**Kick-off memo: mobile photo booth robot**

A photo-equipment rental firm wants a battery-powered photo booth that an operator drives from guest to guest by radio, always in sight. Its units are loaded into vans weekly, knocked by guests and repaired between bookings. We plan 200 a year. It is a middle-priced product: cost matters, but so do repairs.

**It carries**
- A 32 inch portrait touch screen, active area 393 x 698 mm, lit for faces. The head hangs on VESA 200 x 200, M6.
- A camera of up to 1.5 kg on a 1/4-20 thread, lens 1.35 to 1.6 m up, tilting at least 15° each way without tools.
- A flash or phone clamp, also 1/4-20.
- The firm's 4 x 6 inch printer: 197 x 203 x 197 mm, 5.9 kg, 230 V, 250 W. Guests take their own prints.

**Size and mass**
- Passes an 800 mm doorway, turns on the spot within 950 mm, and is at most 530 mm deep and 1.75 m high.
- At most 75 kg ready for work.

**Driving**
- Hard indoor floors, at least 0.4 m/s, and 1:12 ramps.
- Door sills of 12 mm, under power.
- Can be wheeled by hand with a flat battery.
- Six hours on a charge at 150 W average.

**Safety and abuse**
- Emergency stops to ISO 13850. It stops within 150 mm on the level, and also stops if the radio is lost.
- No wheel lifts at a 100 N push on the top of the screen.
- The base bears 880 N while standing.
- A sideways knock of 80 N on top of the camera mount leaves no bend.

We have sheet, tube and machine shops, welding, painting, plastic printing and assembly. Regular suppliers do castings, mouldings, extrusions, springs, rubber, glass, circuit boards and wiring.

---

**What the brief turns into**

I plan on 62 kg ready for work, so 608 N. A 1:12 ramp pulls back with 608 / 12 = 51 N. Rolling resistance adds about 12 N. The pieces now drawn add up to about 68 kg, which raises those 63 N to about 69, still within the grip found below. I'll redo the sums once the feet's weight is known. The other hard cases are the push high on the screen, a person's 880 N on the base, and the knock on the camera mount.

**Footprint, turning and tipping**

1. **Two driven wheels near the middle, four castors at the corners.** Driving a rear pair at the castor line would load the tyres better. But a 700 x 450 deck would then turn about its rear, and its front corners would sweep 1,050 mm. With the wheels 20 mm ahead of the deck's middle the furthest corners sweep 831 mm.

2. **Deck 700 x 450, heavy parts low, rear castors far back.** With the castors turned inward, the front support line lies about 0.15 m from the centre of mass. The weight holds 90 N m, and the drive springs take about 20 of that. At 1.38 m, the top of the screen, that leaves about 50 N, half the target. Reaching 100 N needs either some 47 kg of ballast or a deck about 750 mm deep. Both break the brief. The last 50 mm of allowed depth would add less than 10 N, so I keep the smaller base and report the shortfall. Four fold-out feet, 750 mm apart front to rear and 700 mm across, must steady the booth wherever it stops, with the drive locked: weight less drive springs then gives (213 − 57) / 1.38 = 113 N even sideways. Their hinges, latches and screw feet, the room to fold clear of the castors, and a switch that locks the drive have still to be worked out. On the move the 50 N remains. Curing it takes the four castors' wheels, swung inward, 100 x 1.38 / (608 − 2 x 82) = 0.31 m out on every side, which breaks both the 530 mm depth and the 950 mm turn, so the firm must say which limit gives way before I draw that stance.

3. **The column stands on the deck, not on the cabinet.** A mast on the lid would be shorter, but the screen's load would pass through 1.2 mm panels. A 100 x 50 x 1.5 tube behind the cabinet bolts with four M8 screws into 10 mm pads between two ribs. Lid, door, front and hatches then open without touching the head.

**Grip without lifting the castors**

4. **Sprung arms.** Rigid driven wheels would hang free wherever the floor dips between the castors. Each wheel therefore rides on a 4 mm steel arm, pivoted 180 mm behind the axle. A 20.5 N/mm spring, compressed 7 mm, gives 143 N at 88 mm from the pivot, so 70 N at the tyre. The drive's own weight adds about 12 N. At a friction of 0.55, two tyres grip with 2 x 82 x 0.55 = 90 N, or about 84 N once forward thrust has taken 6 N off each, against the 63 N needed. At the ramp's foot the tyres hang 7 mm lower and keep about 47 N each. That is about 48 N of grip under thrust, but only one castor pair is climbing, which needs about 37 N.

5. **Gear motor above the axle, with a toothed belt.** A 42 mm motor in line with a 70 mm wheel would clear the floor by 14 mm, with no room for a guard over a 12 mm sill. A one-to-one belt at 50 mm centres lifts it to 31 mm. A 2 mm steel pan below it clears the floor by 22 mm.

6. **Torque.** The ramp asks 63 / 2 x 0.035 = 1.1 N m per wheel. Each drive gives its wheel 2.6 N m rated and 4.3 at the current limit. At 120 rpm the speed is 0.44 m/s. Two ball bearings carry each axle, so the gearbox sees only belt pull. On a level floor with a friction as high as 0.8 the tyre slips at about 82 x 0.8 x 0.035 = 2.3 N m, which is 180 N of belt pull before pretension. The output shaft is rated for 300 N radial. At the 4.3 N m limit, with a wheel jammed, the pull is 338 N, a short overload above that rating. Either the gearbox's maker allows it, pretension included, or the current limit comes down; then it has to be tested.

7. **Lift levers for a flat battery.** The motors' spring brakes lock the wheels without power. A lever on each side behind the cabinet goes past centre and holds the tyre about 15 mm off the floor.

**Stopping**

8. **Spring brakes and two stop buttons.** Each brake holds 0.06 N m, times 25 in the gearbox, over 0.035 m: 86 N for the pair, against 51 N on the ramp. One button stands behind each side edge of the screen, 1,100 mm up, and faces sideways. Its head projects 54.5 mm. For a palm 10.5 mm would do, but the screen would then hide it from anyone closer than about 1.9 m in front. At 54.5 mm a guest half a metre from the middle of the screen sees about 13 mm of it. The hood overhangs the screen's edge by 15.5 mm, and a lip closes that gap to fingers. Two channels drop two relays in series. A watchdog does the same when the radio is lost. The front castors have foot brakes for parking.

**Cabinet, power and prints**

9. **Two tiers of 1.2 mm steel panels.** Moulded shells would need large tools for 200 units a year, and a cracked one is replaced whole. Bent panels are replaced singly, the rear ones once the column is unbolted. The lower tier, 308 x 280 x 240, holds battery and electronics. The upper, 302 x 280 x 232, holds printer and inverter.

10. **A 25.6 V, 40 Ah lithium iron phosphate battery.** 1,024 Wh / 150 W = 6.8 h. A 600 W inverter feeds the printer and a 12 V converter feeds the head.

11. **Prints slide into a folding tray.** A chute in the printer door drops 15° into a tray that folds flat against the door for transport.

**Head and camera**

12. **Screen.** A steel housing, 465 x 769 x 55, holds the touch glass behind a bezel. A routed acrylic rim spreads the light of a 24 W strip; how well that lights faces has to be measured.

13. **Camera set by hand.** A motorised head would add joints to be knocked and would gain nothing between sessions. One knob clamps height (−20 to +10 mm) and tilt (20° each way) against a rubber washer. The mount is 35 x 4 strip. An 80 N knock at its top acts 254 mm above the upper screw: 20.3 N m over 76 mm³ is 268 MPa. S235 would yield, so it is S355, bent on an 8 mm inside radius.

**Making**

- Deck, panels, lid and screen housing: DC01 sheet, laser cut and bent on a radius of one thickness, with clinched nuts because thin sheet holds no thread. Powder coated, with threads and earth points masked.
- Ribs, column and spring posts: sawn steel tube, welded in.
- Swing arms: laser cut, bent, then reamed in line so that pivot and axle run true.
- Axles, pins and lever hubs: turned. Axles also get milled key seats.
- Camera plate: milled aluminium. Rubber pad and washer: laser cut.
- Bought: castors, gear motors, belts, pulleys, bearings, wheels, battery, inverter, converter, printer, display, glass, computer, stop buttons, hinge, lock, fan, sill wedges and fasteners. The springs are coiled and the control board is made to our drawing.

**Leads**

Motor leads pass a grommet in the deck and are slack at the arms. One 15-core trunk and two USB leads run through the column. The trunk plugs in outside at both ends, so cabinet and head separate without opening either. The camera's supply lead loops in front of the post, clear of its slide.

**Assembly and service**

1. Press the nuts into the castor rails and the column cap, where no press reaches later. Weld and coat deck, column and screen housing; press in the other nuts.
2. Fit castors and deck lights.
3. Pin in the levers. Build each drive, tension its belt, hang it, press it up against its spring and insert the stop pin. Fit the guard.
4. Fit the electronics, then the battery with its clamp and fuses.
5. Add lower sides, shelf, upper sides, door, inverter and printer, then the end panels, lid and service covers.
6. Bolt on the column, hang the screen, plug in, and fit the camera mount.

A drive wheel comes off outward after one screw. Terminals and fuses are reached through side hatches.

**Check against the brief**

| Target | Verdict |
|---|---|
| 800 mm doorway | Met: 718 mm with both brake pedals swung outward |
| Turn within 950 mm | Met as drawn: 831 mm; a driving stance fit for 100 N would break it |
| Depth 530, height 1,750 mm | Met as drawn: 473 and 1,560 mm; folded out, the feet will make it at least 750 mm deep (the firm must say whether 530 mm binds a parked booth), and a driving stance fit for 100 N would pass 530 mm on the move too |
| 75 kg | Not shown: about 68 kg as drawn leaves 7 kg for leads, feet and driving stance; to be added up, then weighed |
| Lens height and tilt | Met: 1,441 to 1,471 mm, 20° each way |
| 1.5 kg camera held | To be tested for slip |
| VESA 200, 1/4-20 threads, printer | Met as drawn: M6 at 200 x 200, a 1/4-20 screw for the camera and a thread for the clamp, and about 220 x 250 x 232 mm clear for the printer beside the inverter. Whether prints slide out unaided has to be tested |
| 0.4 m/s | Met: 0.44 m/s at rated speed |
| 1:12 ramp | Met by calculation at a friction of 0.55; to be tested |
| 12 mm sills under power | Missed: from rest it climbs edges of only 1 to 2 mm, with a run-up perhaps 3 to 4 mm. Higher sills are crossed by hand, wheels lifted, easing each castor pair over. Each booth is to be delivered with two loose rubber wedges, one for each side of the sill, 12 x 12 = 144 mm long and 700 mm wide, as the castors run 608 mm across. With toes no thicker than 1 mm, they turn the sill into a 1:12 ramp; the crossing has to be tested |
| Wheeled by hand | Met on the level: tyres 15 mm up, about 12 N to push |
| Six hours | 6.8 h by calculation if the 150 W is counted at the battery; converter losses would eat into that, so to be tested; above 1 − 900 / 1,024 = 12% they call for a larger battery |
| Stop in 150 mm | About 100 mm with switching time; to be tested |
| Stop on radio loss | Provided; to be tested |
| ISO 13850 | To be assessed. Both heads show from behind, and by about 13 mm to a guest half a metre in front; closer than about 0.4 m the screen hides them. So far out, knocks may trip them more often. The assessment must settle whether a front button is needed, and a stop on the operator's transmitter, which isn't in the model yet |
| 100 N on the screen | Missed: about 50 N; needs the feet and the wider driving stance |
| 880 N on the base | Met at the castors by calculation, the rest to be tested: one rib alone would see 880 x 500 / 4 / 637 mm³ = 173 MPa. A person right above one castor loads it with about 880 + 110 = 990 N. That is just over the 981 N of a 100 kg castor, so these are rated for 120 kg, or 1,177 N |
| 80 N knock | Met: 268 MPa in S355 |
| Weekly van loading | Not shown: lashing points have to be designed, and the ride tested |
| Middle price | Not costed; parts and labour at 200 a year have to be priced before release |

I have yet to draw the feet, the driving stance, the lashing points and the sill wedges into the model below, and won't release it without them.

The light load on the tyres behind the missed sill is deliberate: every newton on the tyres comes off the castors and makes tipping easier.

design.py (build123d, millimetres) builds the pieces and their assembly, and ends with product, the parts list, where each made piece names the folder of its shop programs. Its other words: bodies: what moves as one, the first standing still; joins: how the copies of a body hold; joints: a tree, each at 0 in the pose drawn; stops: copies that meet at the end of a range; couples: gears, screws, belts and cables; followers: pushed along until they touch; rolls: how it runs on the floor; springs: their two ends; cables: drawn only; order: each copy with the way it comes from, and how far; show: about six seconds of the product at work; along: threaded on before the wire is fixed; pushed: stays until it is moved on; carries: the load of its use; yearly: how many are made in a year; spec: the ratings, loads, sizes and flows of such a product; drives: what moves each axis; tools: tool points with their payload. Part 1 of 4:

FILE: design.py
"""Mobile photo booth robot: a radio-driven deck on castors, a two-tier cabinet, a column, a lit touch screen and a camera."""
import functools
import math

from build123d import *


# Sheet gauges. Every bend but those in S355 has an inside radius of one thickness.
SKIN_T = 1.2
DECK_T = 2
BRACKET_T = 3
ARM_T = 4
YOKE_T, YOKE_R = 4, 8  # camera bracket and column cap, of S355: thickness and inside radius
YOKE_BEND = YOKE_R + YOKE_T

LEAD_CHAMFER, EDGE_BREAK = 0.5, 0.3  # on machined pieces

# Fasteners, by thread size
CLEAR = {3: 3.4, 4: 4.5, 5: 5.5, 6: 6.6, 8: 9}
CLINCH = {3: (4.2, 6.3, 1.5), 4: (5.4, 7.9, 2), 5: (6.4, 8.7, 2), 6: (8.7, 11, 4)}  # hole, body, height
BUTTON = {3: (5.7, 1.65, 2), 4: (7.6, 2.2, 2.5), 5: (9.5, 2.75, 3), 6: (10.5, 3.3, 4)}  # ISO 7380: head, height, key
CAP = {8: (13, 8, 6)}  # ISO 4762: head, height, key
NYLOC = {4: (7, 3.2, 5), 5: (8, 4.7, 6.2), 6: (10, 5.2, 7)}  # ISO 10511: flats, hexagon, height
ECLIP = {6: (12, 0.7, 0.8), 8: (16, 1, 1.1)}  # DIN 6799, by its groove: across, thickness, the groove's width
KEY = {3: (16, 1.8, 1.4), 4: (20, 2.5, 1.8)}  # DIN 6885 A, by its width: length, depth in the shaft and in the hub
GROMMET_HOLE, COLUMN_HOLE = 25, 35  # the column's holes pass the trunk's plug
DRIVER_HOLE = 11  # a driver's way through a flange
VENT_L, VENT_W, VENT_PITCH = 56, 4, 9

# Deck
DECK_W, DECK_D, DECK_EDGE, DECK_R = 700, 450, 20, 30
DECK_TOP = 90
DECK_UNDER = DECK_TOP - DECK_T
CASTOR_X, CASTOR_FRONT = 292, -168
CASTOR_REAR = 184  # as far back as the deck allows, against tipping
CASTOR_D, CASTOR_W, CASTOR_H, CASTOR_TRAIL = 50, 24, 70, 23
CASTOR_PLATE, CASTOR_HOLES, CASTOR_BOLT_HOLE, CASTOR_T = 60, 48, 6.5, 2.5
CASTOR_HUB, CASTOR_AXLE, CASTOR_RACE, CASTOR_RACE_H = 25, 6, 40, 14
CASTOR_TURNS = (115, 215, 270, 270)  # front left, front right, then the rear pair
PEDAL_X, PEDAL_Z, PEDAL_TIP = -40, -20.5, -66
RAIL_W, RAIL_L = 84, 436
RIB, RIB_WALL, RIB_YS = 20, 1.5, (-205, -85, 72, 188)
RIB_L = 2 * CASTOR_X - RAIL_W
PAD_W, PAD_T = 30, 10
BAY_Y, BAY_L = (RIB_YS[2] + RIB_YS[3]) / 2, RIB_YS[3] - RIB_YS[2] - RIB  # between the two rear ribs
STRIP_W, STRIP_T, STRIP_LONG, STRIP_SHORT = 10, 2, 500, 250

# Drives: each wheel rides on a leading arm under the closed deck. Its gear motor sits higher up the arm, and turns it by a toothed belt between the cheeks.
# Lengths along an axle count from the gearbox's face
AXLE_Y = -20
WHEEL_D, WHEEL_W, TRACK, CORE_D = 70, 30, 440, 56
AXLE_Z = WHEEL_D / 2
GEAR_FACE = 162
GEAR_D, GEAR_L, GEAR_BOSS, GEAR_BOSS_H, GEAR_PCD, GEAR_TAP = 42, 50, 22, 2, 35, 8
MOTOR_L, ENCODER_L = 70, 34  # brake and encoder lie under one cap
SHAFT_D, SHAFT_L, SHAFT_KEY = 10, 32, 3  # the gearbox's output; the axle's journal has the same size and key
BELT_PITCH, BELT_TEETH, BELT_W, BELT_SLOPE, BELT_TAKE_UP = 5, 36, 15, 20, 1  # HTD 180-5M-15; the gear motor slides each way to tension it
BELT_BACK, BELT_LAND, BELT_TOOTH = 1.17, 0.57, (2.9, 2.05)  # outside and inside the pitch line; a tooth's width and height
PULLEY_TEETH, PULLEY_AT, PULLEY_FACE, PULLEY_FLANGE, PULLEY_FLANGE_T, PULLEY_HUB, PULLEY_HUB_L, PULLEY_GROOVE = 16, 5, 17, 28, 1.5, 18, 8, (3.1, 2.16)
PULLEY_R = PULLEY_TEETH * BELT_PITCH / (2 * math.pi)
BELT_C, BELT_AT = (BELT_TEETH - PULLEY_TEETH) * BELT_PITCH / 2, PULLEY_AT + PULLEY_FLANGE_T + PULLEY_FACE / 2
SET_SCREW_AT = BELT_AT + PULLEY_FACE / 2 + PULLEY_FLANGE_T + PULLEY_HUB_L / 2
BELT_WAY = (0, math.cos(math.radians(BELT_SLOPE)), math.sin(math.radians(BELT_SLOPE)))
MOTOR_Y, MOTOR_Z = AXLE_Y + BELT_C * BELT_WAY[1], AXLE_Z + BELT_C * BELT_WAY[2]
ARM_L, ARM_INSIDE, ARM_TOP, ARM_NOSE = 180, 30, 22, 11  # pivot to axle; between the cheeks; the cheeks' top and the web's underside, from the pivot
ARM_WEB_FROM, ARM_WEB_TO, ARM_SLANT, ARM_EYE, ARM_HUMP, ARM_WINDOW = 25, 102, 10, 30, 21, 33
ARM_W = ARM_INSIDE + 2 * ARM_T
ARM_X = GEAR_FACE + ARM_W / 2
BEARING_D, BEARING_W, BEARING_FLANGE, BEARING_FLANGE_T, BEARING_RINGS = 22, 6, 25, 1.5, (13.8, 18.5)  # F6900-2RS
WHEEL_AT = TRACK / 2 - GEAR_FACE
AXLE_D, AXLE_KEY, AXLE_FROM, AXLE_TO, AXLE_TAP, AXLE_CLIP = 12, 4, -5.5, 68, 12, 8
AXLE_GROOVE_AT = -BEARING_FLANGE_T - 0.3
COLLAR_D, COLLAR_FROM, COLLAR_TO = 16, ARM_W + BEARING_FLANGE_T, WHEEL_AT - WHEEL_W / 2
HUB_END, KEY_AT = AXLE_TO + 0.5, (COLLAR_TO + AXLE_TO) / 2
PIVOT_Y, PIVOT_Z = AXLE_Y + ARM_L, 34  # low and far from the tyre, so that thrust changes the tyre's load by only 0.19 of itself
DROOP, BUMP = 2.4, 5.4  # 7.5 down at the tyre, for the foot of a 1:12 ramp, and 17 up
BUSH_OD, BUSH_L, BUSH_FLANGE, BUSH_T = 12, 8, 16, 2
HANGER_GAP = ARM_W + 2 * BUSH_T + 0.6
HANGER_W = HANGER_GAP + 2 * ARM_T
PIN_D, PIN_PLAY, PIN_HEAD, PIN_HEAD_H, PIN_TAIL, PIN_CLIP = 8, 0.04, 12, 3, 3, 6
PIN_GRIP = HANGER_W + 0.8
STOP_PIN, STOP_SLOT_W = (-50, 12), 9  # y and z from the pivot: the arm's second pin, which ends the droop in the hanger's slots
SPRING_OD, SPRING_WIRE, SPRING_COILS, SPRING_FREE = 20, 2.8, 6, 48
SPRING_Y, SPRING_Z, SPRING_TOP = RIB_YS[2], PIVOT_Z - ARM_NOSE + ARM_T, DECK_UNDER - RIB
SPRING_L = SPRING_TOP - SPRING_Z
POST_D, POST_WALL = 12, 2
POST_L = SPRING_L - round((PIVOT_Y - SPRING_Y + POST_D / 2) * math.tan(math.radians(BUMP)), 1)
DECK_GROMMET = (0, -149)
# A pan under the gear motors, their plugs and their leads. Its sloped nose spans the arms and belts too, and meets whatever passes under the deck's edge
GUARD_W, GUARD_Z, GUARD_FRONT, GUARD_REAR, GUARD_SLOPE, GUARD_WALL = 300, 22, -150, 86, 70, 52
GUARD_NOSE_W, GUARD_NOSE_TO = 2 * (GEAR_FACE + ARM_W), AXLE_Y - ARM_EYE / 2 - 8
GUARD_BROW = round(GUARD_FRONT - (DECK_UNDER - DECK_T - GUARD_Z) / math.tan(math.radians(GUARD_SLOPE)), 1)
GUARD_FOOT_X, GUARD_FOOT_W, GUARD_FOOT, GUARD_STUD_AT = 110, 40, 20, 11
GUARD_STUDS = [(s * GUARD_FOOT_X, y) for s in (-1, 1) for y in (GUARD_BROW - GUARD_STUD_AT, GUARD_REAR + GUARD_STUD_AT)]

# Wheel lifts: a lever behind the cabinet hooks under each arm's stop pin. Pulled upright, it goes 9 degrees past centre and holds the tyre 15 off the floor
LEVER_X, LEVER_Y, LEVER_Z = 170, PIVOT_Y + STOP_PIN[0], 68
LEVER_PIN, LEVER_PIN_HOLE = (LEVER_Y - PIVOT_Y, LEVER_Z - PIVOT_Z), 8.2
LEVER_T, LEVER_W, LEVER_L, LEVER_BOSS, LEVER_PLAY = 6, 16, 130, 24, 1
LEVER_REST, LEVER_SWING, LEVER_LEAN = 33, 60, 80  # the handle's slope at rest, its throw, and its angle to the hook's flank
HOOK_DROP, HOOK_TIP, HOOK_THROAT, HOOK_BACK, HOOK_FINGER = 21.7, 17, 10, 19, 9
HUB_D, HUB_BORE, HUB_L = 12, 8.1, HANGER_GAP - 0.6

# Cabinet
CAB_D, CAB_Y = 280, -68
CAB_FLANGE = 28
CAB_FRONT, CAB_REAR = CAB_Y - CAB_D / 2, CAB_Y + CAB_D / 2
SIDE_D = CAB_D - 2 * SKIN_T
LOWER_W, LOWER_H = 308, 240
UPPER_W, UPPER_H = 302, 232
SHELF_Z = DECK_TOP + LOWER_H
LOWER_Z, UPPER_Z = DECK_TOP + LOWER_H / 2, SHELF_Z + SKIN_T + UPPER_H / 2
CAB_TOP = UPPER_Z + UPPER_H / 2
PANEL_INSET, PANEL_PITCH, PANEL_SIDE_GAP, PANEL_GAP = 14, 114, 2.5, 1.2
CAB_BOLT, TIER_BOLT = 116, 60  # from the cabinet's middle
CAB_BOLTS = [(s * (LOWER_W / 2 - PANEL_INSET), CAB_Y + k * CAB_BOLT) for s in (-1, 1) for k in (-1, 1)]
TIER_X = UPPER_W / 2 - PANEL_INSET
TIER_BOLTS = [(s * TIER_X, CAB_Y + k * TIER_BOLT) for s in (-1, 1) for k in (-1, 1)]
LID_SKIRT, LID_END_PLAY = 25, 0.6
LID_SIDE_PLAY = 0.2  # the powder coat fills it; the upper sides are set to the lid in their wide holes
LID_W, LID_D = UPPER_W + 2 * (SKIN_T + LID_SIDE_PLAY), CAB_D + 2 * (SKIN_T + LID_END_PLAY)
LID_SCREW, LID_SCREW_DROP = 100, 12
SHELF_LIP, SHELF_D = 12, SIDE_D - 4
SHELF_GROMMETS = [(-98, 46), (84, 50)]
HANDLE_L, HANDLE_H, HANDLE_T, HANDLE_OUT, HANDLE_HOLES, GRIP_L = 176, 29, 14, 32, 128, 96
HANDLE_Z, HANDLE_POST, HANDLE_ABOVE, ROSE_D, ROSE_T = 238, 12, 7, 18, 3
STIFFENER_L, STIFFENER_W, STIFFENER_H = 244, 40, 12  # behind the handle
# A hatch in each lower side leads to the terminals, the battery's fuses and the clamp's nuts; the battery leaves by the left one
HATCH_W, HATCH_H, HATCH_LAP, HATCH_PITCH = 200, 196, 8, 150
HATCH_SCREWS = (HATCH_W + 2 * HATCH_LAP, HATCH_PITCH)
# Printer door in the right side
DOORWAY_W, DOORWAY_H, DOOR_LAP, DOOR_Z = 190, 166, 8, 438
DOOR_X = UPPER_W / 2 + SKIN_T
# Prints slide through a chute, 122 x 34 at its mouth, into a tray that folds down from the door. Folded up, the tray lies above their way
TRAY_W, TRAY_L, TRAY_H, TRAY_SWING, TRAY_EYE, TRAY_NECK, TRAY_FINGER = 120, 122, 8, 105, 13, 7, 24
TRAY_X, TRAY_Z = 145, 403  # its pivots
TRAY_REACH = DOOR_X + TRAY_H - TRAY_X
TRAY_HEEL = round((DOOR_X - TRAY_X - TRAY_REACH * math.cos(math.radians(TRAY_SWING))) / math.sin(math.radians(TRAY_SWING)), 2)  # this edge meets the door when it is down
TRAY_WASHER, TRAY_WASHER_T, WAVE_WASHER_T = (9, 4.3), 0.8, 0.5  # the wave washer, 2 high when free, is screwed down flat; its friction holds the tray
CHUTE_W, CHUTE_H, CHUTE_Z, CHUTE_L, CHUTE_SLOPE = TRAY_W + 2 * TRAY_WASHER_T, 39, 386, 27, 15
TONGUE_W = TRAY_W - 6
GUIDE_W, GUIDE_L, GUIDE_LAP, GUIDE_LAP_W, GUIDE_Z = CHUTE_W + 2 * SKIN_T, 22, 18, 80, CHUTE_Z + CHUTE_H
LOCK_Y, LOCK_Z, LOCK_D, LOCK_FLAT, LOCK_L, LOCK_CAM = CAB_Y - DOORWAY_W / 2 + 20, 462, 16, 13.5, 16, 30
CAM_AT, KEEPER_W, KEEPER_PLAY = LOCK_L + 0.2, 30, 0.4  # the cam's face, from the door's outside
COATED_PLAY = 0.4  # of a fitting in a powder-coated hole
HINGE_L, HINGE_LEAF, HINGE_T, HINGE_KNUCKLE, HINGE_PIN, HINGE_HOLE_AT, HINGE_PITCH = 150, 21, 1.2, 5.6, 3, 15, 60
HINGE_Y = CAB_Y + DOORWAY_W / 2 + DOOR_LAP + 1
RIVET_D = 3
RIVET_HOLE = RIVET_D + COATED_PLAY
HINGE_HOLES_Z = [DOOR_Z + k * HINGE_PITCH for k in (-1, 0, 1)]
DOOR_RIVET_Y, JAMB_RIVET_Y = HINGE_Y - HINGE_HOLE_AT, HINGE_Y + HINGE_HOLE_AT
DOOR_SWING = 180

# Electrics in the cabinet
BATTERY_W, BATTERY_D, BATTERY_H, BATTERY_Y, BATTERY_PAD_T = 229, 138, 160, -43, 5
BATTERY_Z = DECK_TOP + BATTERY_PAD_T
BATTERY_TOP = BATTERY_Z + BATTERY_H
POLE_X, POLE_Y, POLE_D, POLE_H = 90, 45, 18, 5
FUSE_BAR, FUSE_STUD_AT, BOOT_WALL, BOOT_H, BOOT_GRIP = 46, 25, 2, 27, 0.6
BOND_AT = (100, 48)  # where battery minus meets the frame
CLAMP_BOLT_X, CLAMP_W, CLAMP_H, CLAMP_ROD = 123, 34, 14, 185
CLAMP_BOLTS = [(s * CLAMP_BOLT_X, BATTERY_Y) for s in (-1, 1)]
DECK_NUTS = CAB_BOLTS + CLAMP_BOLTS + [BOND_AT]
PLATE_W, PLATE_H, PLATE_Y, PLATE_FOOT = 236, 180, -130, 28
PLATE_FACE = PLATE_Y - DECK_T
PLATE_BOLTS = [(s * 100, PLATE_Y - 18) for s in (-1, 1)]
BOARD_W, BOARD_H, BOARD_T, BOARD_INSET, BOARD_X, BOARD_Z, STANDOFF_L = 130, 110, 1.6, 4.5, -48, 204, 10
BOARD_HOLES = [(s * (BOARD_W / 2 - BOARD_INSET), k * (BOARD_H / 2 - BOARD_INSET)) for s in (-1, 1) for k in (-1, 1)]
SOCKETS = {  # plugs on the control board, from its middle; each voltage has a family of its own
    "battery": (-56, 12), "converter": (-30, 46), "left motor": (-26, -46), "right motor": (26, -46), "left encoder": (58, -30), "right encoder": (58, -14),
    "underglow": (58, 5), "rim light": (58, 20), "light supply": (58, 35), "receiver": (44, 48), "charger": (32, 48), "stop": (-8, 48)}
CONVERTER, CONVERTER_H, CONVERTER_AT, CONVERTER_HOLES = 74, 32, (70, 227), 64
FUSES_W, FUSES_H, FUSES_T, FUSES_AT, FUSES_HOLES = 86, 48, 26, (70, 147), 74
LUG_T = 3
UNIT_SCREWS = [(at[0] + s * holes / 2, at[1]) for at, holes in ((CONVERTER_AT, CONVERTER_HOLES), (FUSES_AT, FUSES_HOLES)) for s in (-1, 1)]
INVERTER_L, INVERTER_W, INVERTER_T, INVERTER_Y, INVERTER_Z, INVERTER_HOLES = 180, 105, 52, CAB_Y - 8, 410, (140, 70)
PRINTER_D, PRINTER_W, PRINTER_H, PRINTER_X, PRINTER_FEET = 197, 203, 197, 23, 4
PRINTER_SLOT, PRINTER_SLOT_W, PRINTER_SLOT_H = 74, 112, 6
STRAP_W, STRAP_T = 25, 1.2
PRINTER_USB, PRINTER_INLET = (-10, 375), (-118, 496)  # y and z on its back
MAINS_PLUG, INLET_PLUG, USB_PLUG = (36, 50, 22), (24, 50, 22), (14, 28, 15)  # angled: width, length, and height off the socket
PLUG_NOSE, PLUG_IN = 10, 8
ISOLATOR_D, ISOLATOR_L, ISOLATOR_STUDS, STUD_OUT, ISOLATOR_AT = 44, 26, 26, 14, (-92, 280)
SOCKET_D, SOCKET_FRONT, SOCKET_BACK, SOCKET_BORE, PLUG_L = 20, 13, 8.5, 17, 45  # GX20
SOCKET_AT, OUTLET_AT, USB_AT = (-92, 225), (88, 285), (88, 235)  # charger, the head's trunk, and the printer's USB
NUT_PANEL = 2  # the nominal panel of the sockets
AERIAL_HOLE, RECEIVER_AT = 6.7, (88, 372)
FAN, FAN_T, FAN_HOLES, FAN_BORE, FAN_HUB, FAN_AT = 80, 25, 71.5, 76.4, 35, (80, 478)
CHARGE_FUSE, CHARGE_FUSE_X, CHARGE_DIODE_X = (40, 20, 12), -62, 0
STUD_D, STUD_L, EARTH_WASHER_T = 4, 10, 0.8
RING = {4: (8, 0.75, 11, 3.3, 4.8), 6: (12, 1, 18.5, 5.6, 6.2)}  # crimp rings: across, thickness, reach, barrel, its length
SIDE_EARTH, DOOR_EARTH = (-150, 500), (6, 486)  # y and z of the earth studs
LOOP_TIES, LOOP_FOOT = (535, 458), 410  # heights of the door lead's ties, above the doorway and on the door, and of the loop that hangs between them
TIE_MOUNT, TIE_MOUNT_T = 19, 5

# Screen
SCREEN_Z, SCREEN_FACE = 996, 16
ACTIVE_W, ACTIVE_H = 393, 698
RIM_W, RIM_H, RIM_R, RIM_BAND, RIM_T = 462, 766, 25, 11, 6
GROOVE_AT, GROOVE_W, GROOVE_DEPTH, RIM_STRIP_W = 5, 6, 2.5, 5  # the strip's middle from the rim's edge
GLASS_T, GLASS_LAP = 4.3, 16  # thickness, and lap behind the bezel
CASE_PROUD = 1.5
CASE_D = 55
CASE_W, CASE_H, CASE_R = RIM_W + 2 * CASE_PROUD, RIM_H + 2 * CASE_PROUD, RIM_R + CASE_PROUD
CASE_Y = SCREEN_FACE + RIM_T
SCREEN_BACK = CASE_Y + CASE_D
BACK_INSET, BACK_END_INSET, BACK_LIP, CASE_SCREW_AT = SKIN_T + 0.3, SKIN_T + 0.6, 20, 11  # the side lips spring to the housing's walls
CASE_SCREW_ZS, LEAD_HOLE = (-300, 0, 300), 4
LCD_W, LCD_H, LCD_T, LCD_HOLES, LCD_STANDOFF = 414, 719, 18, (340, 560), 25
GASKET_W, GASKET_FROM = 8, 1.5  # which backs the glass
GASKET_T = CASE_D - 2 * SKIN_T - GLASS_T - LCD_T - LCD_STANDOFF  # 8 when free: it is squeezed by a third
VESA = 200  # VESA 200 x 200, M6
PC, PC_T, PC_AT, PC_HOLES = 115, 38, (135, -200), 75  # VESA 75, M4
PC_GROMMET = (135, -112)
PC_PLATE, PC_PLATE_HOLES, HEAD_HOLE = (152, 95), 136, 10  # the computer comes off from behind, on its plate
PC_PLATE_SCREWS = [(PC_AT[0] + s * PC_PLATE_HOLES / 2, PC_AT[1]) for s in (-1, 1)]
DISPLAY_BOARD, DISPLAY_BOARD_AT, DISPLAY_HOLES = (140, 90), (0, -200), (130, 80)
ADAPTER, ADAPTER_AT, ADAPTER_GROMMET = (70, 40, 22), (-110, -40), (-110, 200)
INLET_AT = (100, 0)  # the trunk's socket
# A stop button on a yellow hood behind each edge of the screen faces sideways, 1,100 above the floor.
# Its head stands far enough past the housing to show from half a metre in front, with 22 of finger room all round
STOP_D, STOP_OUT, STOP_STROKE, STOP_PROUD, STOP_Z, STOP_STAND = 22, 39, 5, 54.5, 104, 42  # barrel; head off the hood; stroke; past the housing; from the screen's middle; from its back
STOP_FACE = CASE_W / 2 + STOP_PROUD - STOP_OUT
HOOD_L, HOOD_W, HOOD_H, HOOD_FOOT, HOOD_HOLES, HOOD_LIP = 70, 70, 68, 18, 90, 15
HOOD_X = STOP_FACE - HOOD_L / 2
HOOD_SCREWS = [(s * HOOD_X, STOP_Z + k * HOOD_HOLES / 2) for s in (-1, 1) for k in (-1, 1)]
SCREEN_GROMMETS = [ADAPTER_GROMMET, PC_GROMMET, (-HOOD_X, STOP_Z), (HOOD_X, STOP_Z)]

# Column
COLUMN_W = 100
COLUMN_D, COLUMN_WALL, COLUMN_R, COLUMN_TOP = 50, 1.5, 3, 1327
COLUMN_FRONT = SCREEN_BACK + BRACKET_T
COLUMN_Y = COLUMN_FRONT + COLUMN_D / 2
FOOT_W, FOOT_D, FOOT_T, FOOT_HOLES = 160, 110, 6, (132, 68)
FOOT_Y = BAY_Y
FOOT_BOLTS = [(s * FOOT_HOLES[0] / 2, FOOT_Y + k * FOOT_HOLES[1] / 2) for s in (-1, 1) for k in (-1, 1)]
COLUMN_Z = DECK_TOP + FOOT_T
SCREEN_PLATE = 230
CAP_OVER, CAP_DROP, CAP_BOLT_ZS = 2, 64, (1306, 1279)
COLUMN_WAYS = ((1, 365), (1, 915), (-1, 1240))  # side and height of the leads' holes

# Camera and its bracket
BRACKET_W, BRACKET_TOP, BRACKET_Y, BRACKET_STRIP, BRACKET_LEG = 160, 1560, 98, 35, 118
BAR_OVER, POST_TAB = 5, 32
BRACKET_FOOT = CAP_BOLT_ZS[1] - 13
LENS_Z = 1461
LIFT, TILT, SLOT_W = (-20, 10), 20, 6.4  # the lens clears the screen, and the grip the bar, at any tilt
KNOB_D, KNOB_T, KNOB_COLLAR, KNOB_H, KNOB_ZS = 25, 5, 12, 9, (1523, 1471)
KNOB_L, ACCESSORY_KNOB_L = 14, 12  # their studs
NYLON_T, NYLON_D, WASHER_BORE = 1.6, 12, 6.4
FRICTION_D, FRICTION_T, FRICTION_SQUEEZE = 34, 1.5, 0.1
ACCESSORY_W, ACCESSORY_L, ACCESSORY_T, ACCESSORY_SLIDE = 30, 82, 6, 10
ACCESSORY_EAR, ACCESSORY_AT = 32, 40  # an ear behind the leg carries the thread, and seats a foot of up to 45 across
ACCESSORY_Z = sum(KNOB_ZS) / 2
CRADLE_W, CRADLE_T, CRADLE_FRONT, CRADLE_LIP, CRADLE_R = 38, 8.5, 26, 3, 2
TRIPOD_D, TRIPOD_AT, TRIPOD_HEAD, TRIPOD_HEAD_H, TRIPOD_BORE, TRIPOD_SEAT, TRIPOD_L = 6.35, 17, 11, 3.5, 12, 4.5, 9  # 1/4-20 UNC
TILT_PIN_D, TILT_PIN_L, TILT_PIN_IN, TILT_PIN_X = 3, 12, 7, 14  # two dowels in the plate's back meet the post's rear edge
TILT_PIN_Y = round((BRACKET_STRIP / 2 + TILT_PIN_D / 2) / math.cos(math.radians(TILT)) + TILT_PIN_X * math.tan(math.radians(TILT)), 1)
CRADLE_X = -BRACKET_W / 2 + YOKE_T + FRICTION_T - FRICTION_SQUEEZE
CAMERA_GRIP, CAMERA_END, CAMERA_H, CAMERA_HUMP, CAMERA_T, CAMERA_BACK = 74, 46, 76, 93, 46, 13  # from the tripod socket
LENS_ABOVE, LENS_D, LENS_L, MOUNT_T, GLASS_D = 40, 66, 64, 6, 35
BAYONET_D, BAYONET_LUG, BAYONET_L = 50, 2, 5
MOUNT_Y = CAMERA_BACK - CAMERA_T - MOUNT_T
CRADLE_REAR = TRIPOD_AT + CAMERA_BACK + 0.1

UP, DOWN, LEFT, RIGHT, FRONT, REAR = (0, 0, 1), (0, 0, -1), (-1, 0, 0), (1, 0, 0), (0, -1, 0), (0, 1, 0)
ON = (Align.CENTER, Align.CENTER, Align.MIN)
UNDER = (Align.CENTER, Align.CENTER, Align.MAX)


# ---------------------------------------------------------------- sheet metal features

def flange(reach, length, height, t, turn=0, lap=0, angle=90, r=None):
    """A wall bent up by angle, on an inside radius r, from a sheet that lies on z = 0. Bent square, its outside is at x = reach before the turn; above the bend it is lap longer at each end."""
    r = r or t
    outer = r + t
    with BuildPart() as wall:
        with BuildSketch(Plane.XZ):
            with Locations((reach - outer, outer)):
                Circle(outer)
                Circle(r, mode=Mode.SUBTRACT)
                Polygon((0, 0), *[Vector(0, -2 * outer).rotate(Axis.Z, k * angle / 2) for k in range(3)], align=None, mode=Mode.INTERSECT)
        extrude(amount=length / 2, both=True)
        if height > outer:
            with Locations(Location((reach - outer, 0, outer), (0, 90 - angle, 0)) * Location((r + t / 2, 0, 0))):
                Box(t, length + 2 * lap, height - outer, align=ON)
    return wall.part.rotate(Axis.Z, turn)


def box_tray(w, d, h, t):
    """A pan with four walls that close to 0.3 at the corners."""
    with BuildPart() as tray:
        Box(w - 4 * t, d - 4 * t, t, align=ON)
        for turn, reach, length in ((0, w, d), (90, d, w), (180, w, d), (270, d, w)):
            add(flange(reach / 2, length - 4 * t, h, t, turn, lap=t - 0.2))
    return tray.part


def round_tray(w, d, h, r, t):
    """A pan with round corners; its walls run along the straights."""
    with BuildPart() as tray:
        with BuildSketch():  # the relief slots beside the bends are filled when the corners are welded in
            RectangleRounded(w, d, r)
            with GridLocations(w, 0, 2, 1):
                Rectangle(4 * t, d - 2 * r, mode=Mode.SUBTRACT)
            with GridLocations(0, d, 1, 2):
                Rectangle(w - 2 * r, 4 * t, mode=Mode.SUBTRACT)
            with GridLocations(w, d - 2 * r + t, 2, 2):
                SlotOverall(6 * t, t, mode=Mode.SUBTRACT)
            with GridLocations(w - 2 * r + t, d, 2, 2):
                SlotOverall(6 * t, t, rotation=90, mode=Mode.SUBTRACT)
        extrude(amount=t)
        for turn, reach, length in ((0, w, d), (90, d, w), (180, w, d), (270, d, w)):
            add(flange(reach / 2, length - 2 * r, h, t, turn))
    return tray.part


def corner_strip(r, h, t):
    """The rolled quarter that closes a round tray's corner."""
    with BuildPart() as strip:
        with BuildSketch():
            Circle(r)
            Circle(r - t, mode=Mode.SUBTRACT)
            Rectangle(r, r, align=(Align.MIN, Align.MIN), mode=Mode.INTERSECT)
        extrude(amount=h - t)
    return strip.part


def channel(length, w, h, t):
    """A channel along x, open upward."""
    with BuildPart() as part:
        Box(length, w - 4 * t, t, align=ON)
        for turn in (90, 270):
            add(flange(w / 2, length, h, t, turn))
    return part.part


def holes(d, points, way=UP, depth=12):
    """Cutters for round holes along way, each centred on its point."""
    return [Solid.make_cylinder(d / 2, depth, Plane(Vector(p) - Vector(way) * depth / 2, z_dir=way)) for p in points]


def vents(x, y, rows):
    with BuildSketch() as slots:
        with Locations((x, y)):
            with GridLocations(0, VENT_PITCH, 1, rows):
                SlotOverall(VENT_L, VENT_W)
    return slots.sketch


def grid(w, h, x=0, y=0):
    return [(x + s * w / 2, y + k * h / 2) for s in (-1, 1) for k in (-1, 1)]


# ---------------------------------------------------------------- deck

def lever_edge(slope, side):
    """Where an edge of the lever's handle passes the deck's top."""
    slope = math.radians(slope)
    return round(LEVER_Y + (DECK_TOP - LEVER_Z) / math.tan(slope) + side * LEVER_W / 2 / math.sin(slope), 1)


def make_deck():
    front, rear = lever_edge(LEVER_REST + LEVER_SWING, -1), lever_edge(LEVER_REST, 1)
    with BuildPart() as deck:
        add(round_tray(DECK_W, DECK_D, DECK_EDGE, DECK_R, DECK_T))
        with BuildSketch():  # the ends of these slots stop the lift levers
            with Locations((-LEVER_X, front), (LEVER_X, front)):
                Rectangle(LEVER_T + LEVER_PLAY, rear - front, align=(Align.CENTER, Align.MIN))
        extrude(amount=DECK_T, mode=Mode.SUBTRACT)
        for d, points in ((CLINCH[6][0], DECK_NUTS), (CLINCH[5][0], PLATE_BOLTS), (5, GUARD_STUDS), (CLEAR[8], FOOT_BOLTS), (GROMMET_HOLE, [DECK_GROMMET])):
            add(holes(d, [(-x, y) for x, y in points]), mode=Mode.SUBTRACT)
    return deck.part


def make_deck_corner():
    return corner_strip(DECK_R, DECK_EDGE, DECK_T)


def make_castor_rail():
    with BuildPart() as rail:
        add(channel(RAIL_L, RAIL_W, DECK_UNDER - CASTOR_H, BRACKET_T))
        for at in (CASTOR_FRONT, CASTOR_REAR):
            add(holes(CLINCH[6][0], grid(CASTOR_HOLES, CASTOR_HOLES, at)), mode=Mode.SUBTRACT)
    return rail.part


def make_rib():
    with BuildPart() as tube:
        with BuildSketch(Plane.YZ):
            RectangleRounded(RIB, RIB, 2 * RIB_WALL)
            RectangleRounded(RIB - 2 * RIB_WALL, RIB - 2 * RIB_WALL, RIB_WALL, mode=Mode.SUBTRACT)
        extrude(amount=RIB_L / 2, both=True)
    return tube.part


def make_column_pad():
    with BuildPart() as pad:
        Box(PAD_W, BAY_L, PAD_T)
        with GridLocations(0, FOOT_HOLES[1], 1, 2):
            Hole(8 / 2)  # M8
    return pad.part


# ---------------------------------------------------------------- drives

def clip_groove(d, z):
    """The cutter for an E-clip's groove, from z downward."""
    across, _, width = ECLIP[d]
    return ring(across, d, width, z - width)


def keyway(d, w, z):
    """The cutter for a key's seat at +x of a shaft."""
    length, depth, _ = KEY[w]
    with BuildPart() as cutter:
        with BuildSketch(Plane.YZ.offset(d / 2 - depth)):
            with Locations((0, z)):
                SlotOverall(length, w, rotation=90)
        extrude(amount=w)
    return cutter.part


def swing_arm(hand):
    """About its pivot, the axle toward -y. The spring stands on the web, and the inboard cheek carries the gear motor; its pulley and screws go in through the other's window."""
    half, shoulder = ARM_W / 2, 2.5 * ARM_T - ARM_NOSE
    axle, motor = (-ARM_L, AXLE_Z - PIVOT_Z), (MOTOR_Y - PIVOT_Y, MOTOR_Z - PIVOT_Z)
    top = motor[1] + ARM_HUMP
    heel = [(STOP_PIN[0] + ARM_SLANT, ARM_TOP), (ARM_NOSE, ARM_NOSE), (ARM_NOSE, -ARM_NOSE), (ARM_SLANT - ARM_WEB_FROM, -ARM_NOSE)]
    nose = [(-ARM_WEB_TO - ARM_SLANT, -ARM_NOSE), (-ARM_L, -ARM_NOSE), (-ARM_L, axle[1] + ARM_EYE / 2 - 1), (motor[0] - GEAR_D / 2, top), (motor[0] + GEAR_D / 2, top), (-ARM_WEB_TO, ARM_TOP)]
    with BuildPart() as arm:
        with Locations(Location((0, -(ARM_WEB_FROM + ARM_WEB_TO) / 2, -ARM_NOSE), (0, 0, 90))):
            add(channel(ARM_WEB_TO - ARM_WEB_FROM, ARM_W, shoulder + ARM_NOSE, ARM_T))
        for side in (-1, 1):
            with BuildSketch(Plane.YZ.offset(side * half)) as cheek:
                Polygon(*reversed([*heel, (-ARM_WEB_FROM, shoulder), (-ARM_WEB_TO, shoulder), *nose]), align=None)
                fillet(cheek.vertices().filter_by(lambda v: v.X == ARM_NOSE or v.Y >= ARM_TOP), 9)
                with Locations(axle):
                    Circle(ARM_EYE / 2)
                with Locations(motor):
                    if side == hand:
                        RectangleRounded(ARM_WINDOW, ARM_WINDOW, 4, mode=Mode.SUBTRACT)
                    else:
                        SlotCenterToCenter(2 * BELT_TAKE_UP, GEAR_BOSS + 0.3, mode=Mode.SUBTRACT)  # guides the gearbox
                        with PolarLocations(GEAR_PCD / 2, 4, 45, rotate=False):
                            SlotCenterToCenter(2 * BELT_TAKE_UP, CLEAR[4], mode=Mode.SUBTRACT)
            extrude(amount=-side * ARM_T)
        for d, at in ((BUSH_OD, (0, 0)), (PIN_D, STOP_PIN), (BEARING_D, axle)):  # reamed in line, H7
            add(holes(d, [(0, *at)], RIGHT, 2 * ARM_W), mode=Mode.SUBTRACT)
    return arm.part


def make_left_swing_arm():
    return swing_arm(-1)


def make_right_swing_arm():
    return swing_arm(1)


def make_pivot_hanger():
    """About the arm's pivot, +x to the rear. A pair stands between the two rear ribs, welded in a jig; the pivot's holes are then reamed in line, square to the deck.
    The lever pin's hole lies behind the castor rail, so it is cut to size before, with the jig's play."""
    reach, slant = math.hypot(*STOP_PIN), math.degrees(math.atan2(-STOP_PIN[0], STOP_PIN[1]))
    down, up = round(reach * math.radians(DROOP), 2), round(reach * math.radians(BUMP) + 1, 2)
    with BuildPart() as hanger:
        with BuildSketch() as face:
            with Locations((BAY_Y - PIVOT_Y, -ARM_NOSE)):
                Rectangle(BAY_L, DECK_UNDER - PIVOT_Z + ARM_NOSE, align=(Align.CENTER, Align.MIN))
            fillet(face.vertices().group_by(Axis.Y)[0], 15)
            with Locations(Location(STOP_PIN, slant) * Location(((up - down) / 2, 0))):  # its lower end stops the droop, the upper one stays 1 clear
                SlotOverall(down + up + PIN_D, STOP_SLOT_W, mode=Mode.SUBTRACT)
            Circle(PIN_D / 2, mode=Mode.SUBTRACT)
            with Locations(LEVER_PIN):
                Circle(LEVER_PIN_HOLE / 2, mode=Mode.SUBTRACT)
        extrude(amount=ARM_T)
    return hanger.part


def make_pivot_pin():
    with BuildPart() as pin:
        Cylinder(PIN_HEAD / 2, PIN_HEAD_H, align=ON)
        Cylinder((PIN_D - PIN_PLAY) / 2, PIN_GRIP + PIN_TAIL, align=UNDER)
        chamfer(pin.edges().group_by(Axis.Z)[0] + pin.edges().group_by(Axis.Z)[-1], LEAD_CHAMFER)
        add(clip_groove(PIN_CLIP, -PIN_GRIP), mode=Mode.SUBTRACT)
    return pin.part


def make_axle():
    """The journal, k5, runs through both bearings and the pulley; the wheel is screwed against the collar's other side."""
    with BuildPart() as axle:
        for d, start, end in ((SHAFT_D, AXLE_FROM, COLLAR_FROM), (COLLAR_D, COLLAR_FROM, COLLAR_TO), (AXLE_D, COLLAR_TO, AXLE_TO)):
            with Locations((0, 0, start)):
                Cylinder(d / 2, end - start, align=ON)
        chamfer(axle.edges().group_by(Axis.Z)[0] + axle.edges().group_by(Axis.Z)[-1], LEAD_CHAMFER)
        add(clip_groove(AXLE_CLIP, AXLE_GROOVE_AT), mode=Mode.SUBTRACT)
        add([keyway(SHAFT_D, SHAFT_KEY, BELT_AT), keyway(AXLE_D, AXLE_KEY, KEY_AT)], mode=Mode.SUBTRACT)
        with Locations((0, 0, AXLE_TO)):
            Hole(5 / 2, AXLE_TAP)  # M5
            Hole(4.2 / 2, AXLE_TAP + 3)
    return axle.part


def make_drive_guard():
    """Its underside on z = 0. Two legs run on from each wall to feet under the deck; between them the walls stop short of the column's pads and the underglow."""
    t, rise = DECK_T, DECK_UNDER - DECK_T - GUARD_Z
    with BuildPart() as guard:
        with BuildSketch() as floor:
            with Locations((0, GUARD_FRONT + 2 * t)):
                Rectangle(GUARD_W, GUARD_REAR - GUARD_FRONT - 4 * t, align=(Align.CENTER, Align.MIN))
                Rectangle(GUARD_NOSE_W, GUARD_NOSE_TO - GUARD_FRONT - 2 * t, align=(Align.CENTER, Align.MIN))
            fillet(floor.vertices().group_by(Axis.Y)[1], 8)
        extrude(amount=t)
        for reach, width, turn, slope in ((-GUARD_FRONT, GUARD_NOSE_W, 270, GUARD_SLOPE), (GUARD_REAR, GUARD_W, 90, 90)):
            leg = (rise - 3 * t * (1 - math.cos(math.radians(slope)))) / math.sin(math.radians(slope))
            add(flange(reach, width, GUARD_WALL, t, turn, angle=slope))
            with Locations(Location((0, 0), turn) * Location((reach - 2 * t, 0, 2 * t), (0, 90 - slope, 0))):
                with Locations((t, -GUARD_FOOT_X), (t, GUARD_FOOT_X)):
                    Box(t, GUARD_FOOT_W, leg, align=(Align.MIN, Align.CENTER, Align.MIN))
                    with Locations(Plane((0, 0, 0), x_dir=UP, z_dir=RIGHT)):
                        add(flange(leg + 2 * t, GUARD_FOOT_W, GUARD_FOOT + 2 * t, t, angle=slope))
        add(holes(CLEAR[5] + 1, [(*p, rise) for p in GUARD_STUDS]), mode=Mode.SUBTRACT)
    return guard.part


def make_spring():
    with BuildPart() as spring:
        Cylinder(SPRING_OD / 2, SPRING_L, align=ON)
        Hole(SPRING_OD / 2 - SPRING_WIRE)
    return spring.part


def make_spring_post():
    """Guides the spring; its free end is the bump stop."""
    with BuildPart() as post:
        Cylinder(POST_D / 2, POST_L, align=ON)
        Hole(POST_D / 2 - POST_WALL)
    return post.part


def make_lift_lever():
    """About its pivot; the hook's flank is level, and its finger points to +x."""
    foot = -HOOK_DROP - HOOK_FINGER
    with BuildPart() as lever:
        with BuildSketch() as outline:
            Polygon((0, 0), (-LEVER_W / 2, LEVER_W / 4), (-HOOK_BACK, -LEVER_BOSS / 2), (-HOOK_BACK, foot), (0, foot), (HOOK_TIP, -HOOK_DROP - 4), (HOOK_TIP, -HOOK_DROP),
                    (-HOOK_THROAT, -HOOK_DROP), (-HOOK_THROAT, -LEVER_W), align=None)
            fillet(outline.vertices().filter_by(lambda v: v.X == -HOOK_BACK), 12)
            fillet(outline.vertices().filter_by(lambda v: v.X == -HOOK_THROAT), 3)
            fillet(outline.vertices().filter_by(lambda v: v.X == HOOK_TIP), 1.5)
            Circle(LEVER_BOSS / 2)
            with PolarLocations((LEVER_L - LEVER_W / 2) / 2, 1, LEVER_LEAN):
                SlotOverall(LEVER_L + LEVER_W / 2, LEVER_W)
            Circle(HUB_D / 2 + 0.1, mode=Mode.SUBTRACT)
        extrude(amount=LEVER_T / 2, both=True)
    return lever.part


def make_lever_hub():
    with BuildPart() as hub:
        Cylinder(HUB_D / 2, HUB_L, align=ON)
        chamfer(hub.edges().filter_by(GeomType.CIRCLE), EDGE_BREAK)
        Hole(HUB_BORE / 2)
    return hub.part


# ---------------------------------------------------------------- battery and electronics

def make_battery_pad():
    with BuildPart() as pad:
        with BuildSketch():
            RectangleRounded(BATTERY_W, BATTERY_D, 6)
        extrude(amount=BATTERY_PAD_T)
    return pad.part


def make_battery_clamp():
    with BuildPart() as clamp:
        add(channel(2 * CLAMP_BOLT_X + 20, CLAMP_W, CLAMP_H, DECK_T))
        add(holes(CLEAR[6], [(x, 0) for x, _ in CLAMP_BOLTS]), mode=Mode.SUBTRACT)
    return clamp.part


def make_electronics_plate():
    """About the middle of its lower edge; it stands on two feet, and the motor leads rise between them."""
    t, foot = DECK_T, 90
    with BuildPart() as plate:
        with BuildSketch() as face:
            with Locations((0, 2 * t)):
                Rectangle(PLATE_W, PLATE_H - 2 * t, align=(Align.CENTER, Align.MIN))
            fillet(face.vertices().group_by(Axis.Y)[-1], 6)
        extrude(amount=t)
        with GridLocations(PLATE_W - foot, 0, 2, 1):
            add(flange(0, foot, PLATE_FOOT, t, 270))
        add(holes(CLEAR[5], [(x, 0, PLATE_Y - y) for x, y in PLATE_BOLTS], REAR), mode=Mode.SUBTRACT)
        add(holes(CLINCH[3][0], [(BOARD_X + x, BOARD_Z + y - DECK_TOP) for x, y in BOARD_HOLES]), mode=Mode.SUBTRACT)
        add(holes(CLINCH[4][0], [(x, z - DECK_TOP) for x, z in UNIT_SCREWS]), mode=Mode.SUBTRACT)
    return plate.part


def make_control_board():
    with BuildPart() as board:
        Box(BOARD_W, BOARD_H, BOARD_T, align=ON)
        add(holes(3.2, BOARD_HOLES), mode=Mode.SUBTRACT)
    return board.part


# ---------------------------------------------------------------- cabinet: each panel has its outside on z = 0, and y up

def side_panel(h):
    with BuildPart() as side:
        add(box_tray(SIDE_D, h, CAB_FLANGE, SKIN_T))
        add(holes(CLINCH[5][0], [(x, y, PANEL_INSET) for x, y in grid(SIDE_D, PANEL_PITCH)], RIGHT), mode=Mode.SUBTRACT)
    return side.part


def make_lower_side():
    with BuildPart() as side:
        add(side_panel(LOWER_H))
        for k in (-1, 1):
            add(holes(CLEAR[6] + 0.4, [(k * CAB_BOLT, -LOWER_H / 2, PANEL_INSET)], REAR), mode=Mode.SUBTRACT)
            add(holes(DRIVER_HOLE, [(k * CAB_BOLT, LOWER_H / 2, PANEL_INSET)], REAR), mode=Mode.SUBTRACT)
            add(holes(CLINCH[5][0], [(k * TIER_BOLT, LOWER_H / 2, LOWER_W / 2 - TIER_X)], REAR), mode=Mode.SUBTRACT)
        with Locations((0, -LOWER_H / 2, CAB_FLANGE - 8)):  # the bottom flange is cut back for the battery clamp's nut
            Box(2 * (BATTERY_Y - CAB_Y) + 30, 4 * SKIN_T, CAB_FLANGE, align=ON, mode=Mode.SUBTRACT)
        with BuildSketch():
            RectangleRounded(HATCH_W, HATCH_H, 6)
        extrude(amount=SKIN_T, mode=Mode.SUBTRACT)
        add(holes(CLINCH[4][0], grid(*HATCH_SCREWS)), mode=Mode.SUBTRACT)
    return side.part


def make_service_cover():
    with BuildPart() as cover:
        with BuildSketch():
            RectangleRounded(HATCH_W + 4 * HATCH_LAP, HATCH_H + 2 * HATCH_LAP, 6)
        extrude(amount=SKIN_T)
        add(holes(CLEAR[4] + 0.5, grid(*HATCH_SCREWS)), mode=Mode.SUBTRACT)
    return cover.part


def upper_side():
    with BuildPart() as side:
        add(side_panel(UPPER_H))
        for k in (-1, 1):
            add(holes(CLEAR[5] + 0.5, [(k * TIER_BOLT, -UPPER_H / 2, PANEL_INSET)], REAR), mode=Mode.SUBTRACT)
            add(holes(DRIVER_HOLE, [(k * TIER_BOLT, UPPER_H / 2, PANEL_INSET)], REAR), mode=Mode.SUBTRACT)
            add(holes(CLINCH[4][0], [(k * LID_SCREW, UPPER_H / 2 - LID_SCREW_DROP)]), mode=Mode.SUBTRACT)
    return side.part


def make_upper_left_side():
    with BuildPart() as side:
        add(upper_side())
        add(holes(CLEAR[4], grid(*INVERTER_HOLES, INVERTER_Y - CAB_Y, INVERTER_Z - UPPER_Z)), mode=Mode.SUBTRACT)
        add(holes(STUD_D, [(SIDE_EARTH[0] - CAB_Y, SIDE_EARTH[1] - UPPER_Z)]), mode=Mode.SUBTRACT)
        extrude(vents(0, 58, 5), amount=SKIN_T, mode=Mode.SUBTRACT)
    return side.part


def make_upper_right_side():
    """With the printer's doorway; +x is the front, where a tab is bent in for the lock's cam. The tab's round corners lead the cam on."""
    with BuildPart() as keeper:
        add(flange(2 * SKIN_T, KEEPER_W, CAM_AT - SKIN_T - KEEPER_PLAY, SKIN_T, 180))
        fillet(keeper.edges().filter_by(Axis.X).group_by(Axis.Z)[-1], 6)
    with BuildPart() as side:
        add(upper_side())
        with BuildSketch():
            with Locations((0, DOOR_Z - UPPER_Z)):
                RectangleRounded(DOORWAY_W, DOORWAY_H, 6)
        extrude(amount=SKIN_T, mode=Mode.SUBTRACT)
        with Locations((DOORWAY_W / 2, LOCK_Z - UPPER_Z)):
            add(keeper.part)
        add(holes(RIVET_HOLE, [(CAB_Y - JAMB_RIVET_Y, z - UPPER_Z) for z in HINGE_HOLES_Z]), mode=Mode.SUBTRACT)
    return side.part


def make_door():
    """The tongue of the print opening is bent in as the chute's floor, which rises toward the printer and stays 7 below its slot."""
    sill, relief = CHUTE_Z - DOOR_Z, (CHUTE_W - TONGUE_W) / 2
    with BuildPart() as door:
        with BuildSketch():
            RectangleRounded(DOORWAY_W + 2 * DOOR_LAP, DOORWAY_H + 2 * DOOR_LAP, 6)
            with Locations((0, sill)):
                Rectangle(CHUTE_W, CHUTE_H, align=(Align.CENTER, Align.MIN), mode=Mode.SUBTRACT)
                with GridLocations(TONGUE_W + relief, 0, 2, 1):
                    SlotOverall(6, relief, rotation=90, mode=Mode.SUBTRACT)
        extrude(amount=SKIN_T)
        with Locations((0, sill)):
            add(flange(2 * SKIN_T, TONGUE_W, CHUTE_L, SKIN_T, 90, angle=90 - CHUTE_SLOPE))
        with BuildSketch():
            with Locations((CAB_Y - LOCK_Y, LOCK_Z - DOOR_Z)):
                Circle((LOCK_D + COATED_PLAY) / 2)
                Rectangle(2 * LOCK_D, LOCK_FLAT + COATED_PLAY, mode=Mode.INTERSECT)
        extrude(amount=SKIN_T, mode=Mode.SUBTRACT)
        add(holes(RIVET_HOLE, [(CAB_Y - DOOR_RIVET_Y, z - DOOR_Z) for z in HINGE_HOLES_Z]), mode=Mode.SUBTRACT)
        add(holes(STUD_D, [(CAB_Y - DOOR_EARTH[0], DOOR_EARTH[1] - DOOR_Z)]), mode=Mode.SUBTRACT)
    return door.part

def make_print_guide():
    """The chute's roof, which flares toward the printer, and its cheeks, which bear on the door and carry the tray. About the lower edge of the lap that is welded on."""
    t, roof_w, drop = SKIN_T, GUIDE_W - 4 * SKIN_T, CHUTE_H - 4
    roof = Plane(Location((0, 0, 2 * t), (90 - CHUTE_SLOPE, 0, 0)) * Location((0, 0, t)))  # its upper face, y toward the printer
    root, tip = (roof.from_local_coords((0, y, 2 * t)) for y in (0, GUIDE_L))
    with BuildPart() as guide:
        with BuildSketch() as lap:
            Rectangle(GUIDE_LAP_W, GUIDE_LAP, align=(Align.CENTER, Align.MIN))
            fillet(lap.vertices().group_by(Axis.Y)[-1], 4)
        extrude(amount=t)
        add(flange(2 * t, GUIDE_LAP_W, GUIDE_L + 2 * t, t, 270, lap=(roof_w - GUIDE_LAP_W) / 2, angle=90 + CHUTE_SLOPE))
        with Locations(roof * Location((0, GUIDE_L / 2))):
            add([flange(GUIDE_W / 2, GUIDE_L, 2 * t, t, turn) for turn in (0, 180)])
        for side in (-1, 1):
            with BuildSketch(Plane.YZ.offset(side * GUIDE_W / 2)) as cheek:
                Polygon((-drop, 0), (root.Y - root.Z * math.tan(math.radians(CHUTE_SLOPE)), 0), (tip.Y, tip.Z), (-drop, tip.Z), align=None)
                fillet(cheek.vertices().group_by(Axis.X)[0], 3)
                with Locations((TRAY_Z - GUIDE_Z, DOOR_X - t - TRAY_X)):
                    Circle((4 + COATED_PLAY) / 2, mode=Mode.SUBTRACT)
            extrude(amount=-side * t)
    return guide.part


def make_print_tray():
    """Folded up: its outside on z = 0 and its pivots at y = 0. Two ears reach through the door; the hole is for a finger."""
    t, floor_l, eye = SKIN_T, TRAY_L - 2 * SKIN_T, TRAY_EYE / 2 * math.sqrt(0.5)
    with BuildPart() as tray:
        with Locations(Location((0, TRAY_HEEL + floor_l / 2, 0), (0, 0, 90))):
            add(channel(floor_l, TRAY_W, TRAY_H, t))
        add(flange(TRAY_HEEL + TRAY_L, TRAY_W - 4 * t, TRAY_H, t, 90))
        for side in (-1, 1):
            with BuildSketch(Plane.YZ.offset(side * TRAY_W / 2)):
                Polygon((TRAY_HEEL, 2 * t), (TRAY_HEEL + TRAY_NECK, TRAY_H), (eye, TRAY_REACH + eye), (-eye, TRAY_REACH - eye), align=None)
                with Locations((0, TRAY_REACH)):
                    Circle(TRAY_EYE / 2)
                    Circle(CLINCH[4][0] / 2, mode=Mode.SUBTRACT)
            extrude(amount=-side * t)
        add(holes(TRAY_FINGER, [(0, TRAY_HEEL + TRAY_L - TRAY_FINGER)]), mode=Mode.SUBTRACT)
    return tray.part


def end_panel(w, h):
    with BuildPart() as panel:
        with BuildSketch():
            RectangleRounded(w - 2 * PANEL_SIDE_GAP, h - 2 * PANEL_GAP, 2)
        extrude(amount=SKIN_T)
        add(holes(CLEAR[5] + 0.5, grid(w - 2 * PANEL_INSET, PANEL_PITCH)), mode=Mode.SUBTRACT)
    return panel.part


def make_lower_front():
    with BuildPart() as panel:
        add(end_panel(LOWER_W, LOWER_H))
        add(holes(CLEAR[5], [(s * HANDLE_HOLES / 2, HANDLE_Z - LOWER_Z) for s in (-1, 1)]), mode=Mode.SUBTRACT)
    return panel.part


def make_handle_stiffener():
    with BuildPart() as stiffener:
        add(channel(STIFFENER_L, STIFFENER_W, STIFFENER_H, DECK_T))
        add(holes(CLEAR[5], [(s * HANDLE_HOLES / 2, 0) for s in (-1, 1)]), mode=Mode.SUBTRACT)
    return stiffener.part


def make_upper_front():
    return end_panel(UPPER_W, UPPER_H)


def make_lower_rear():
    with BuildPart() as panel:
        add(end_panel(LOWER_W, LOWER_H))
        for d, (x, z) in ((ISOLATOR_D, ISOLATOR_AT), (SOCKET_D, SOCKET_AT), (SOCKET_D, OUTLET_AT), (SOCKET_D, USB_AT)):
            add(holes(d + COATED_PLAY, [(x, z - LOWER_Z)]), mode=Mode.SUBTRACT)
        for x in (SOCKET_AT[0], USB_AT[0]):
            extrude(vents(x, -50, 9), amount=SKIN_T, mode=Mode.SUBTRACT)
    return panel.part


def make_upper_rear():
    fan = (FAN_AT[0], FAN_AT[1] - UPPER_Z)
    with BuildPart() as panel:
        add(end_panel(UPPER_W, UPPER_H))
        add(holes(AERIAL_HOLE, [(RECEIVER_AT[0], RECEIVER_AT[1] - UPPER_Z)]), mode=Mode.SUBTRACT)
        add(holes(CLINCH[4][0], grid(FAN_HOLES, FAN_HOLES, *fan)), mode=Mode.SUBTRACT)
        with BuildSketch():  # the fan's grille
            for row in range(-4, 5):
                with Locations((fan[0], fan[1] + 8 * row)):
                    SlotOverall(round(2 * math.sqrt((FAN_BORE / 2) ** 2 - (8 * row) ** 2)), 5.5)
        extrude(amount=SKIN_T, mode=Mode.SUBTRACT)
        extrude(vents(ISOLATOR_AT[0], -45, 7), amount=SKIN_T, mode=Mode.SUBTRACT)
    return panel.part


def make_shelf():
    """Clamped between the tiers; top face on z = 0, lips toward +z."""
    with BuildPart() as shelf:
        Box(UPPER_W, SHELF_D - 4 * SKIN_T, SKIN_T, align=ON)
        for turn in (90, 270):
            add(flange(SHELF_D / 2, LOWER_W - 2 * CAB_FLANGE - 4, SHELF_LIP, SKIN_T, turn))
        add(holes(CLEAR[5] + 0.5, grid(2 * TIER_X, 2 * TIER_BOLT)), mode=Mode.SUBTRACT)
        add(holes(GROMMET_HOLE, [(-x, y - CAB_Y) for x, y in SHELF_GROMMETS]), mode=Mode.SUBTRACT)
        with BuildSketch():
            with Locations((-PRINTER_X, 0)):
                with GridLocations(0, PRINTER_W + 2, 1, 2):
                    SlotOverall(STRAP_W + 7, 5)
        extrude(amount=SKIN_T, mode=Mode.SUBTRACT)
        extrude(vents(88, -20, 15), amount=SKIN_T, mode=Mode.SUBTRACT)
    return shelf.part


def make_lid():
    with BuildPart() as lid:
        add(box_tray(LID_W, LID_D, LID_SKIRT, SKIN_T))
        add(holes(CLEAR[4] + 0.5, [(x, y, SKIN_T + LID_SCREW_DROP) for x, y in grid(LID_W, 2 * LID_SCREW)], RIGHT), mode=Mode.SUBTRACT)
    return lid.part


# ---------------------------------------------------------------- column

def make_column():
    with BuildPart() as column:
        with BuildSketch():
            RectangleRounded(COLUMN_W, COLUMN_D, COLUMN_R)
            RectangleRounded(COLUMN_W - 2 * COLUMN_WALL, COLUMN_D - 2 * COLUMN_WALL, COLUMN_R - COLUMN_WALL, mode=Mode.SUBTRACT)
        extrude(amount=COLUMN_TOP - COLUMN_Z)
        add(holes(COLUMN_HOLE, [(side * COLUMN_W / 2, 0, z - COLUMN_Z) for side, z in COLUMN_WAYS], RIGHT), mode=Mode.SUBTRACT)
    return column.part


def make_column_foot():
    with BuildPart() as foot:
        with BuildSketch():
            RectangleRounded(FOOT_W, FOOT_D, 8)
        extrude(amount=FOOT_T)
        add(holes(CLEAR[8], grid(*FOOT_HOLES)), mode=Mode.SUBTRACT)
        add(holes(20, [(0, COLUMN_Y - FOOT_Y)]), mode=Mode.SUBTRACT)  # drains the tube in the coating line
    return foot.part


def make_column_cap():
    """Top face on z = 0; it reaches out to +x, where its flange carries the camera bracket."""
    t, reach, depth = YOKE_T, BRACKET_W / 2 - YOKE_T, COLUMN_D + 2 * CAP_OVER
    with BuildPart() as cap:
        with BuildSketch() as top:
            with Locations((reach - YOKE_BEND, 0)):
                Rectangle(reach - YOKE_BEND + COLUMN_W / 2 + CAP_OVER, depth, align=(Align.MAX, Align.CENTER))
            fillet(top.vertices().group_by(Axis.X)[0], COLUMN_R + CAP_OVER)
        extrude(amount=t)
        add(flange(reach, depth, CAP_DROP, t, r=YOKE_R))
        fillet(cap.edges().filter_by(Axis.X).group_by(Axis.Z)[-1], 5)
        add(holes(CLINCH[6][0], [(reach, BRACKET_Y - COLUMN_Y, COLUMN_TOP + t - z) for z in CAP_BOLT_ZS], RIGHT), mode=Mode.SUBTRACT)
    return cap.part


def make_screen_plate():
    with BuildPart() as plate:
        with BuildSketch() as face:
            Rectangle(SCREEN_PLATE, SCREEN_PLATE)
            with GridLocations(SCREEN_PLATE, 0, 2, 1):  # waisted
                Rectangle(SCREEN_PLATE - COLUMN_W - 30, VESA - 36, mode=Mode.SUBTRACT)
            fillet(face.vertices(), 10)
        extrude(amount=BRACKET_T)
        add(holes(CLEAR[6] + 0.4, grid(VESA, VESA)), mode=Mode.SUBTRACT)
    return plate.part
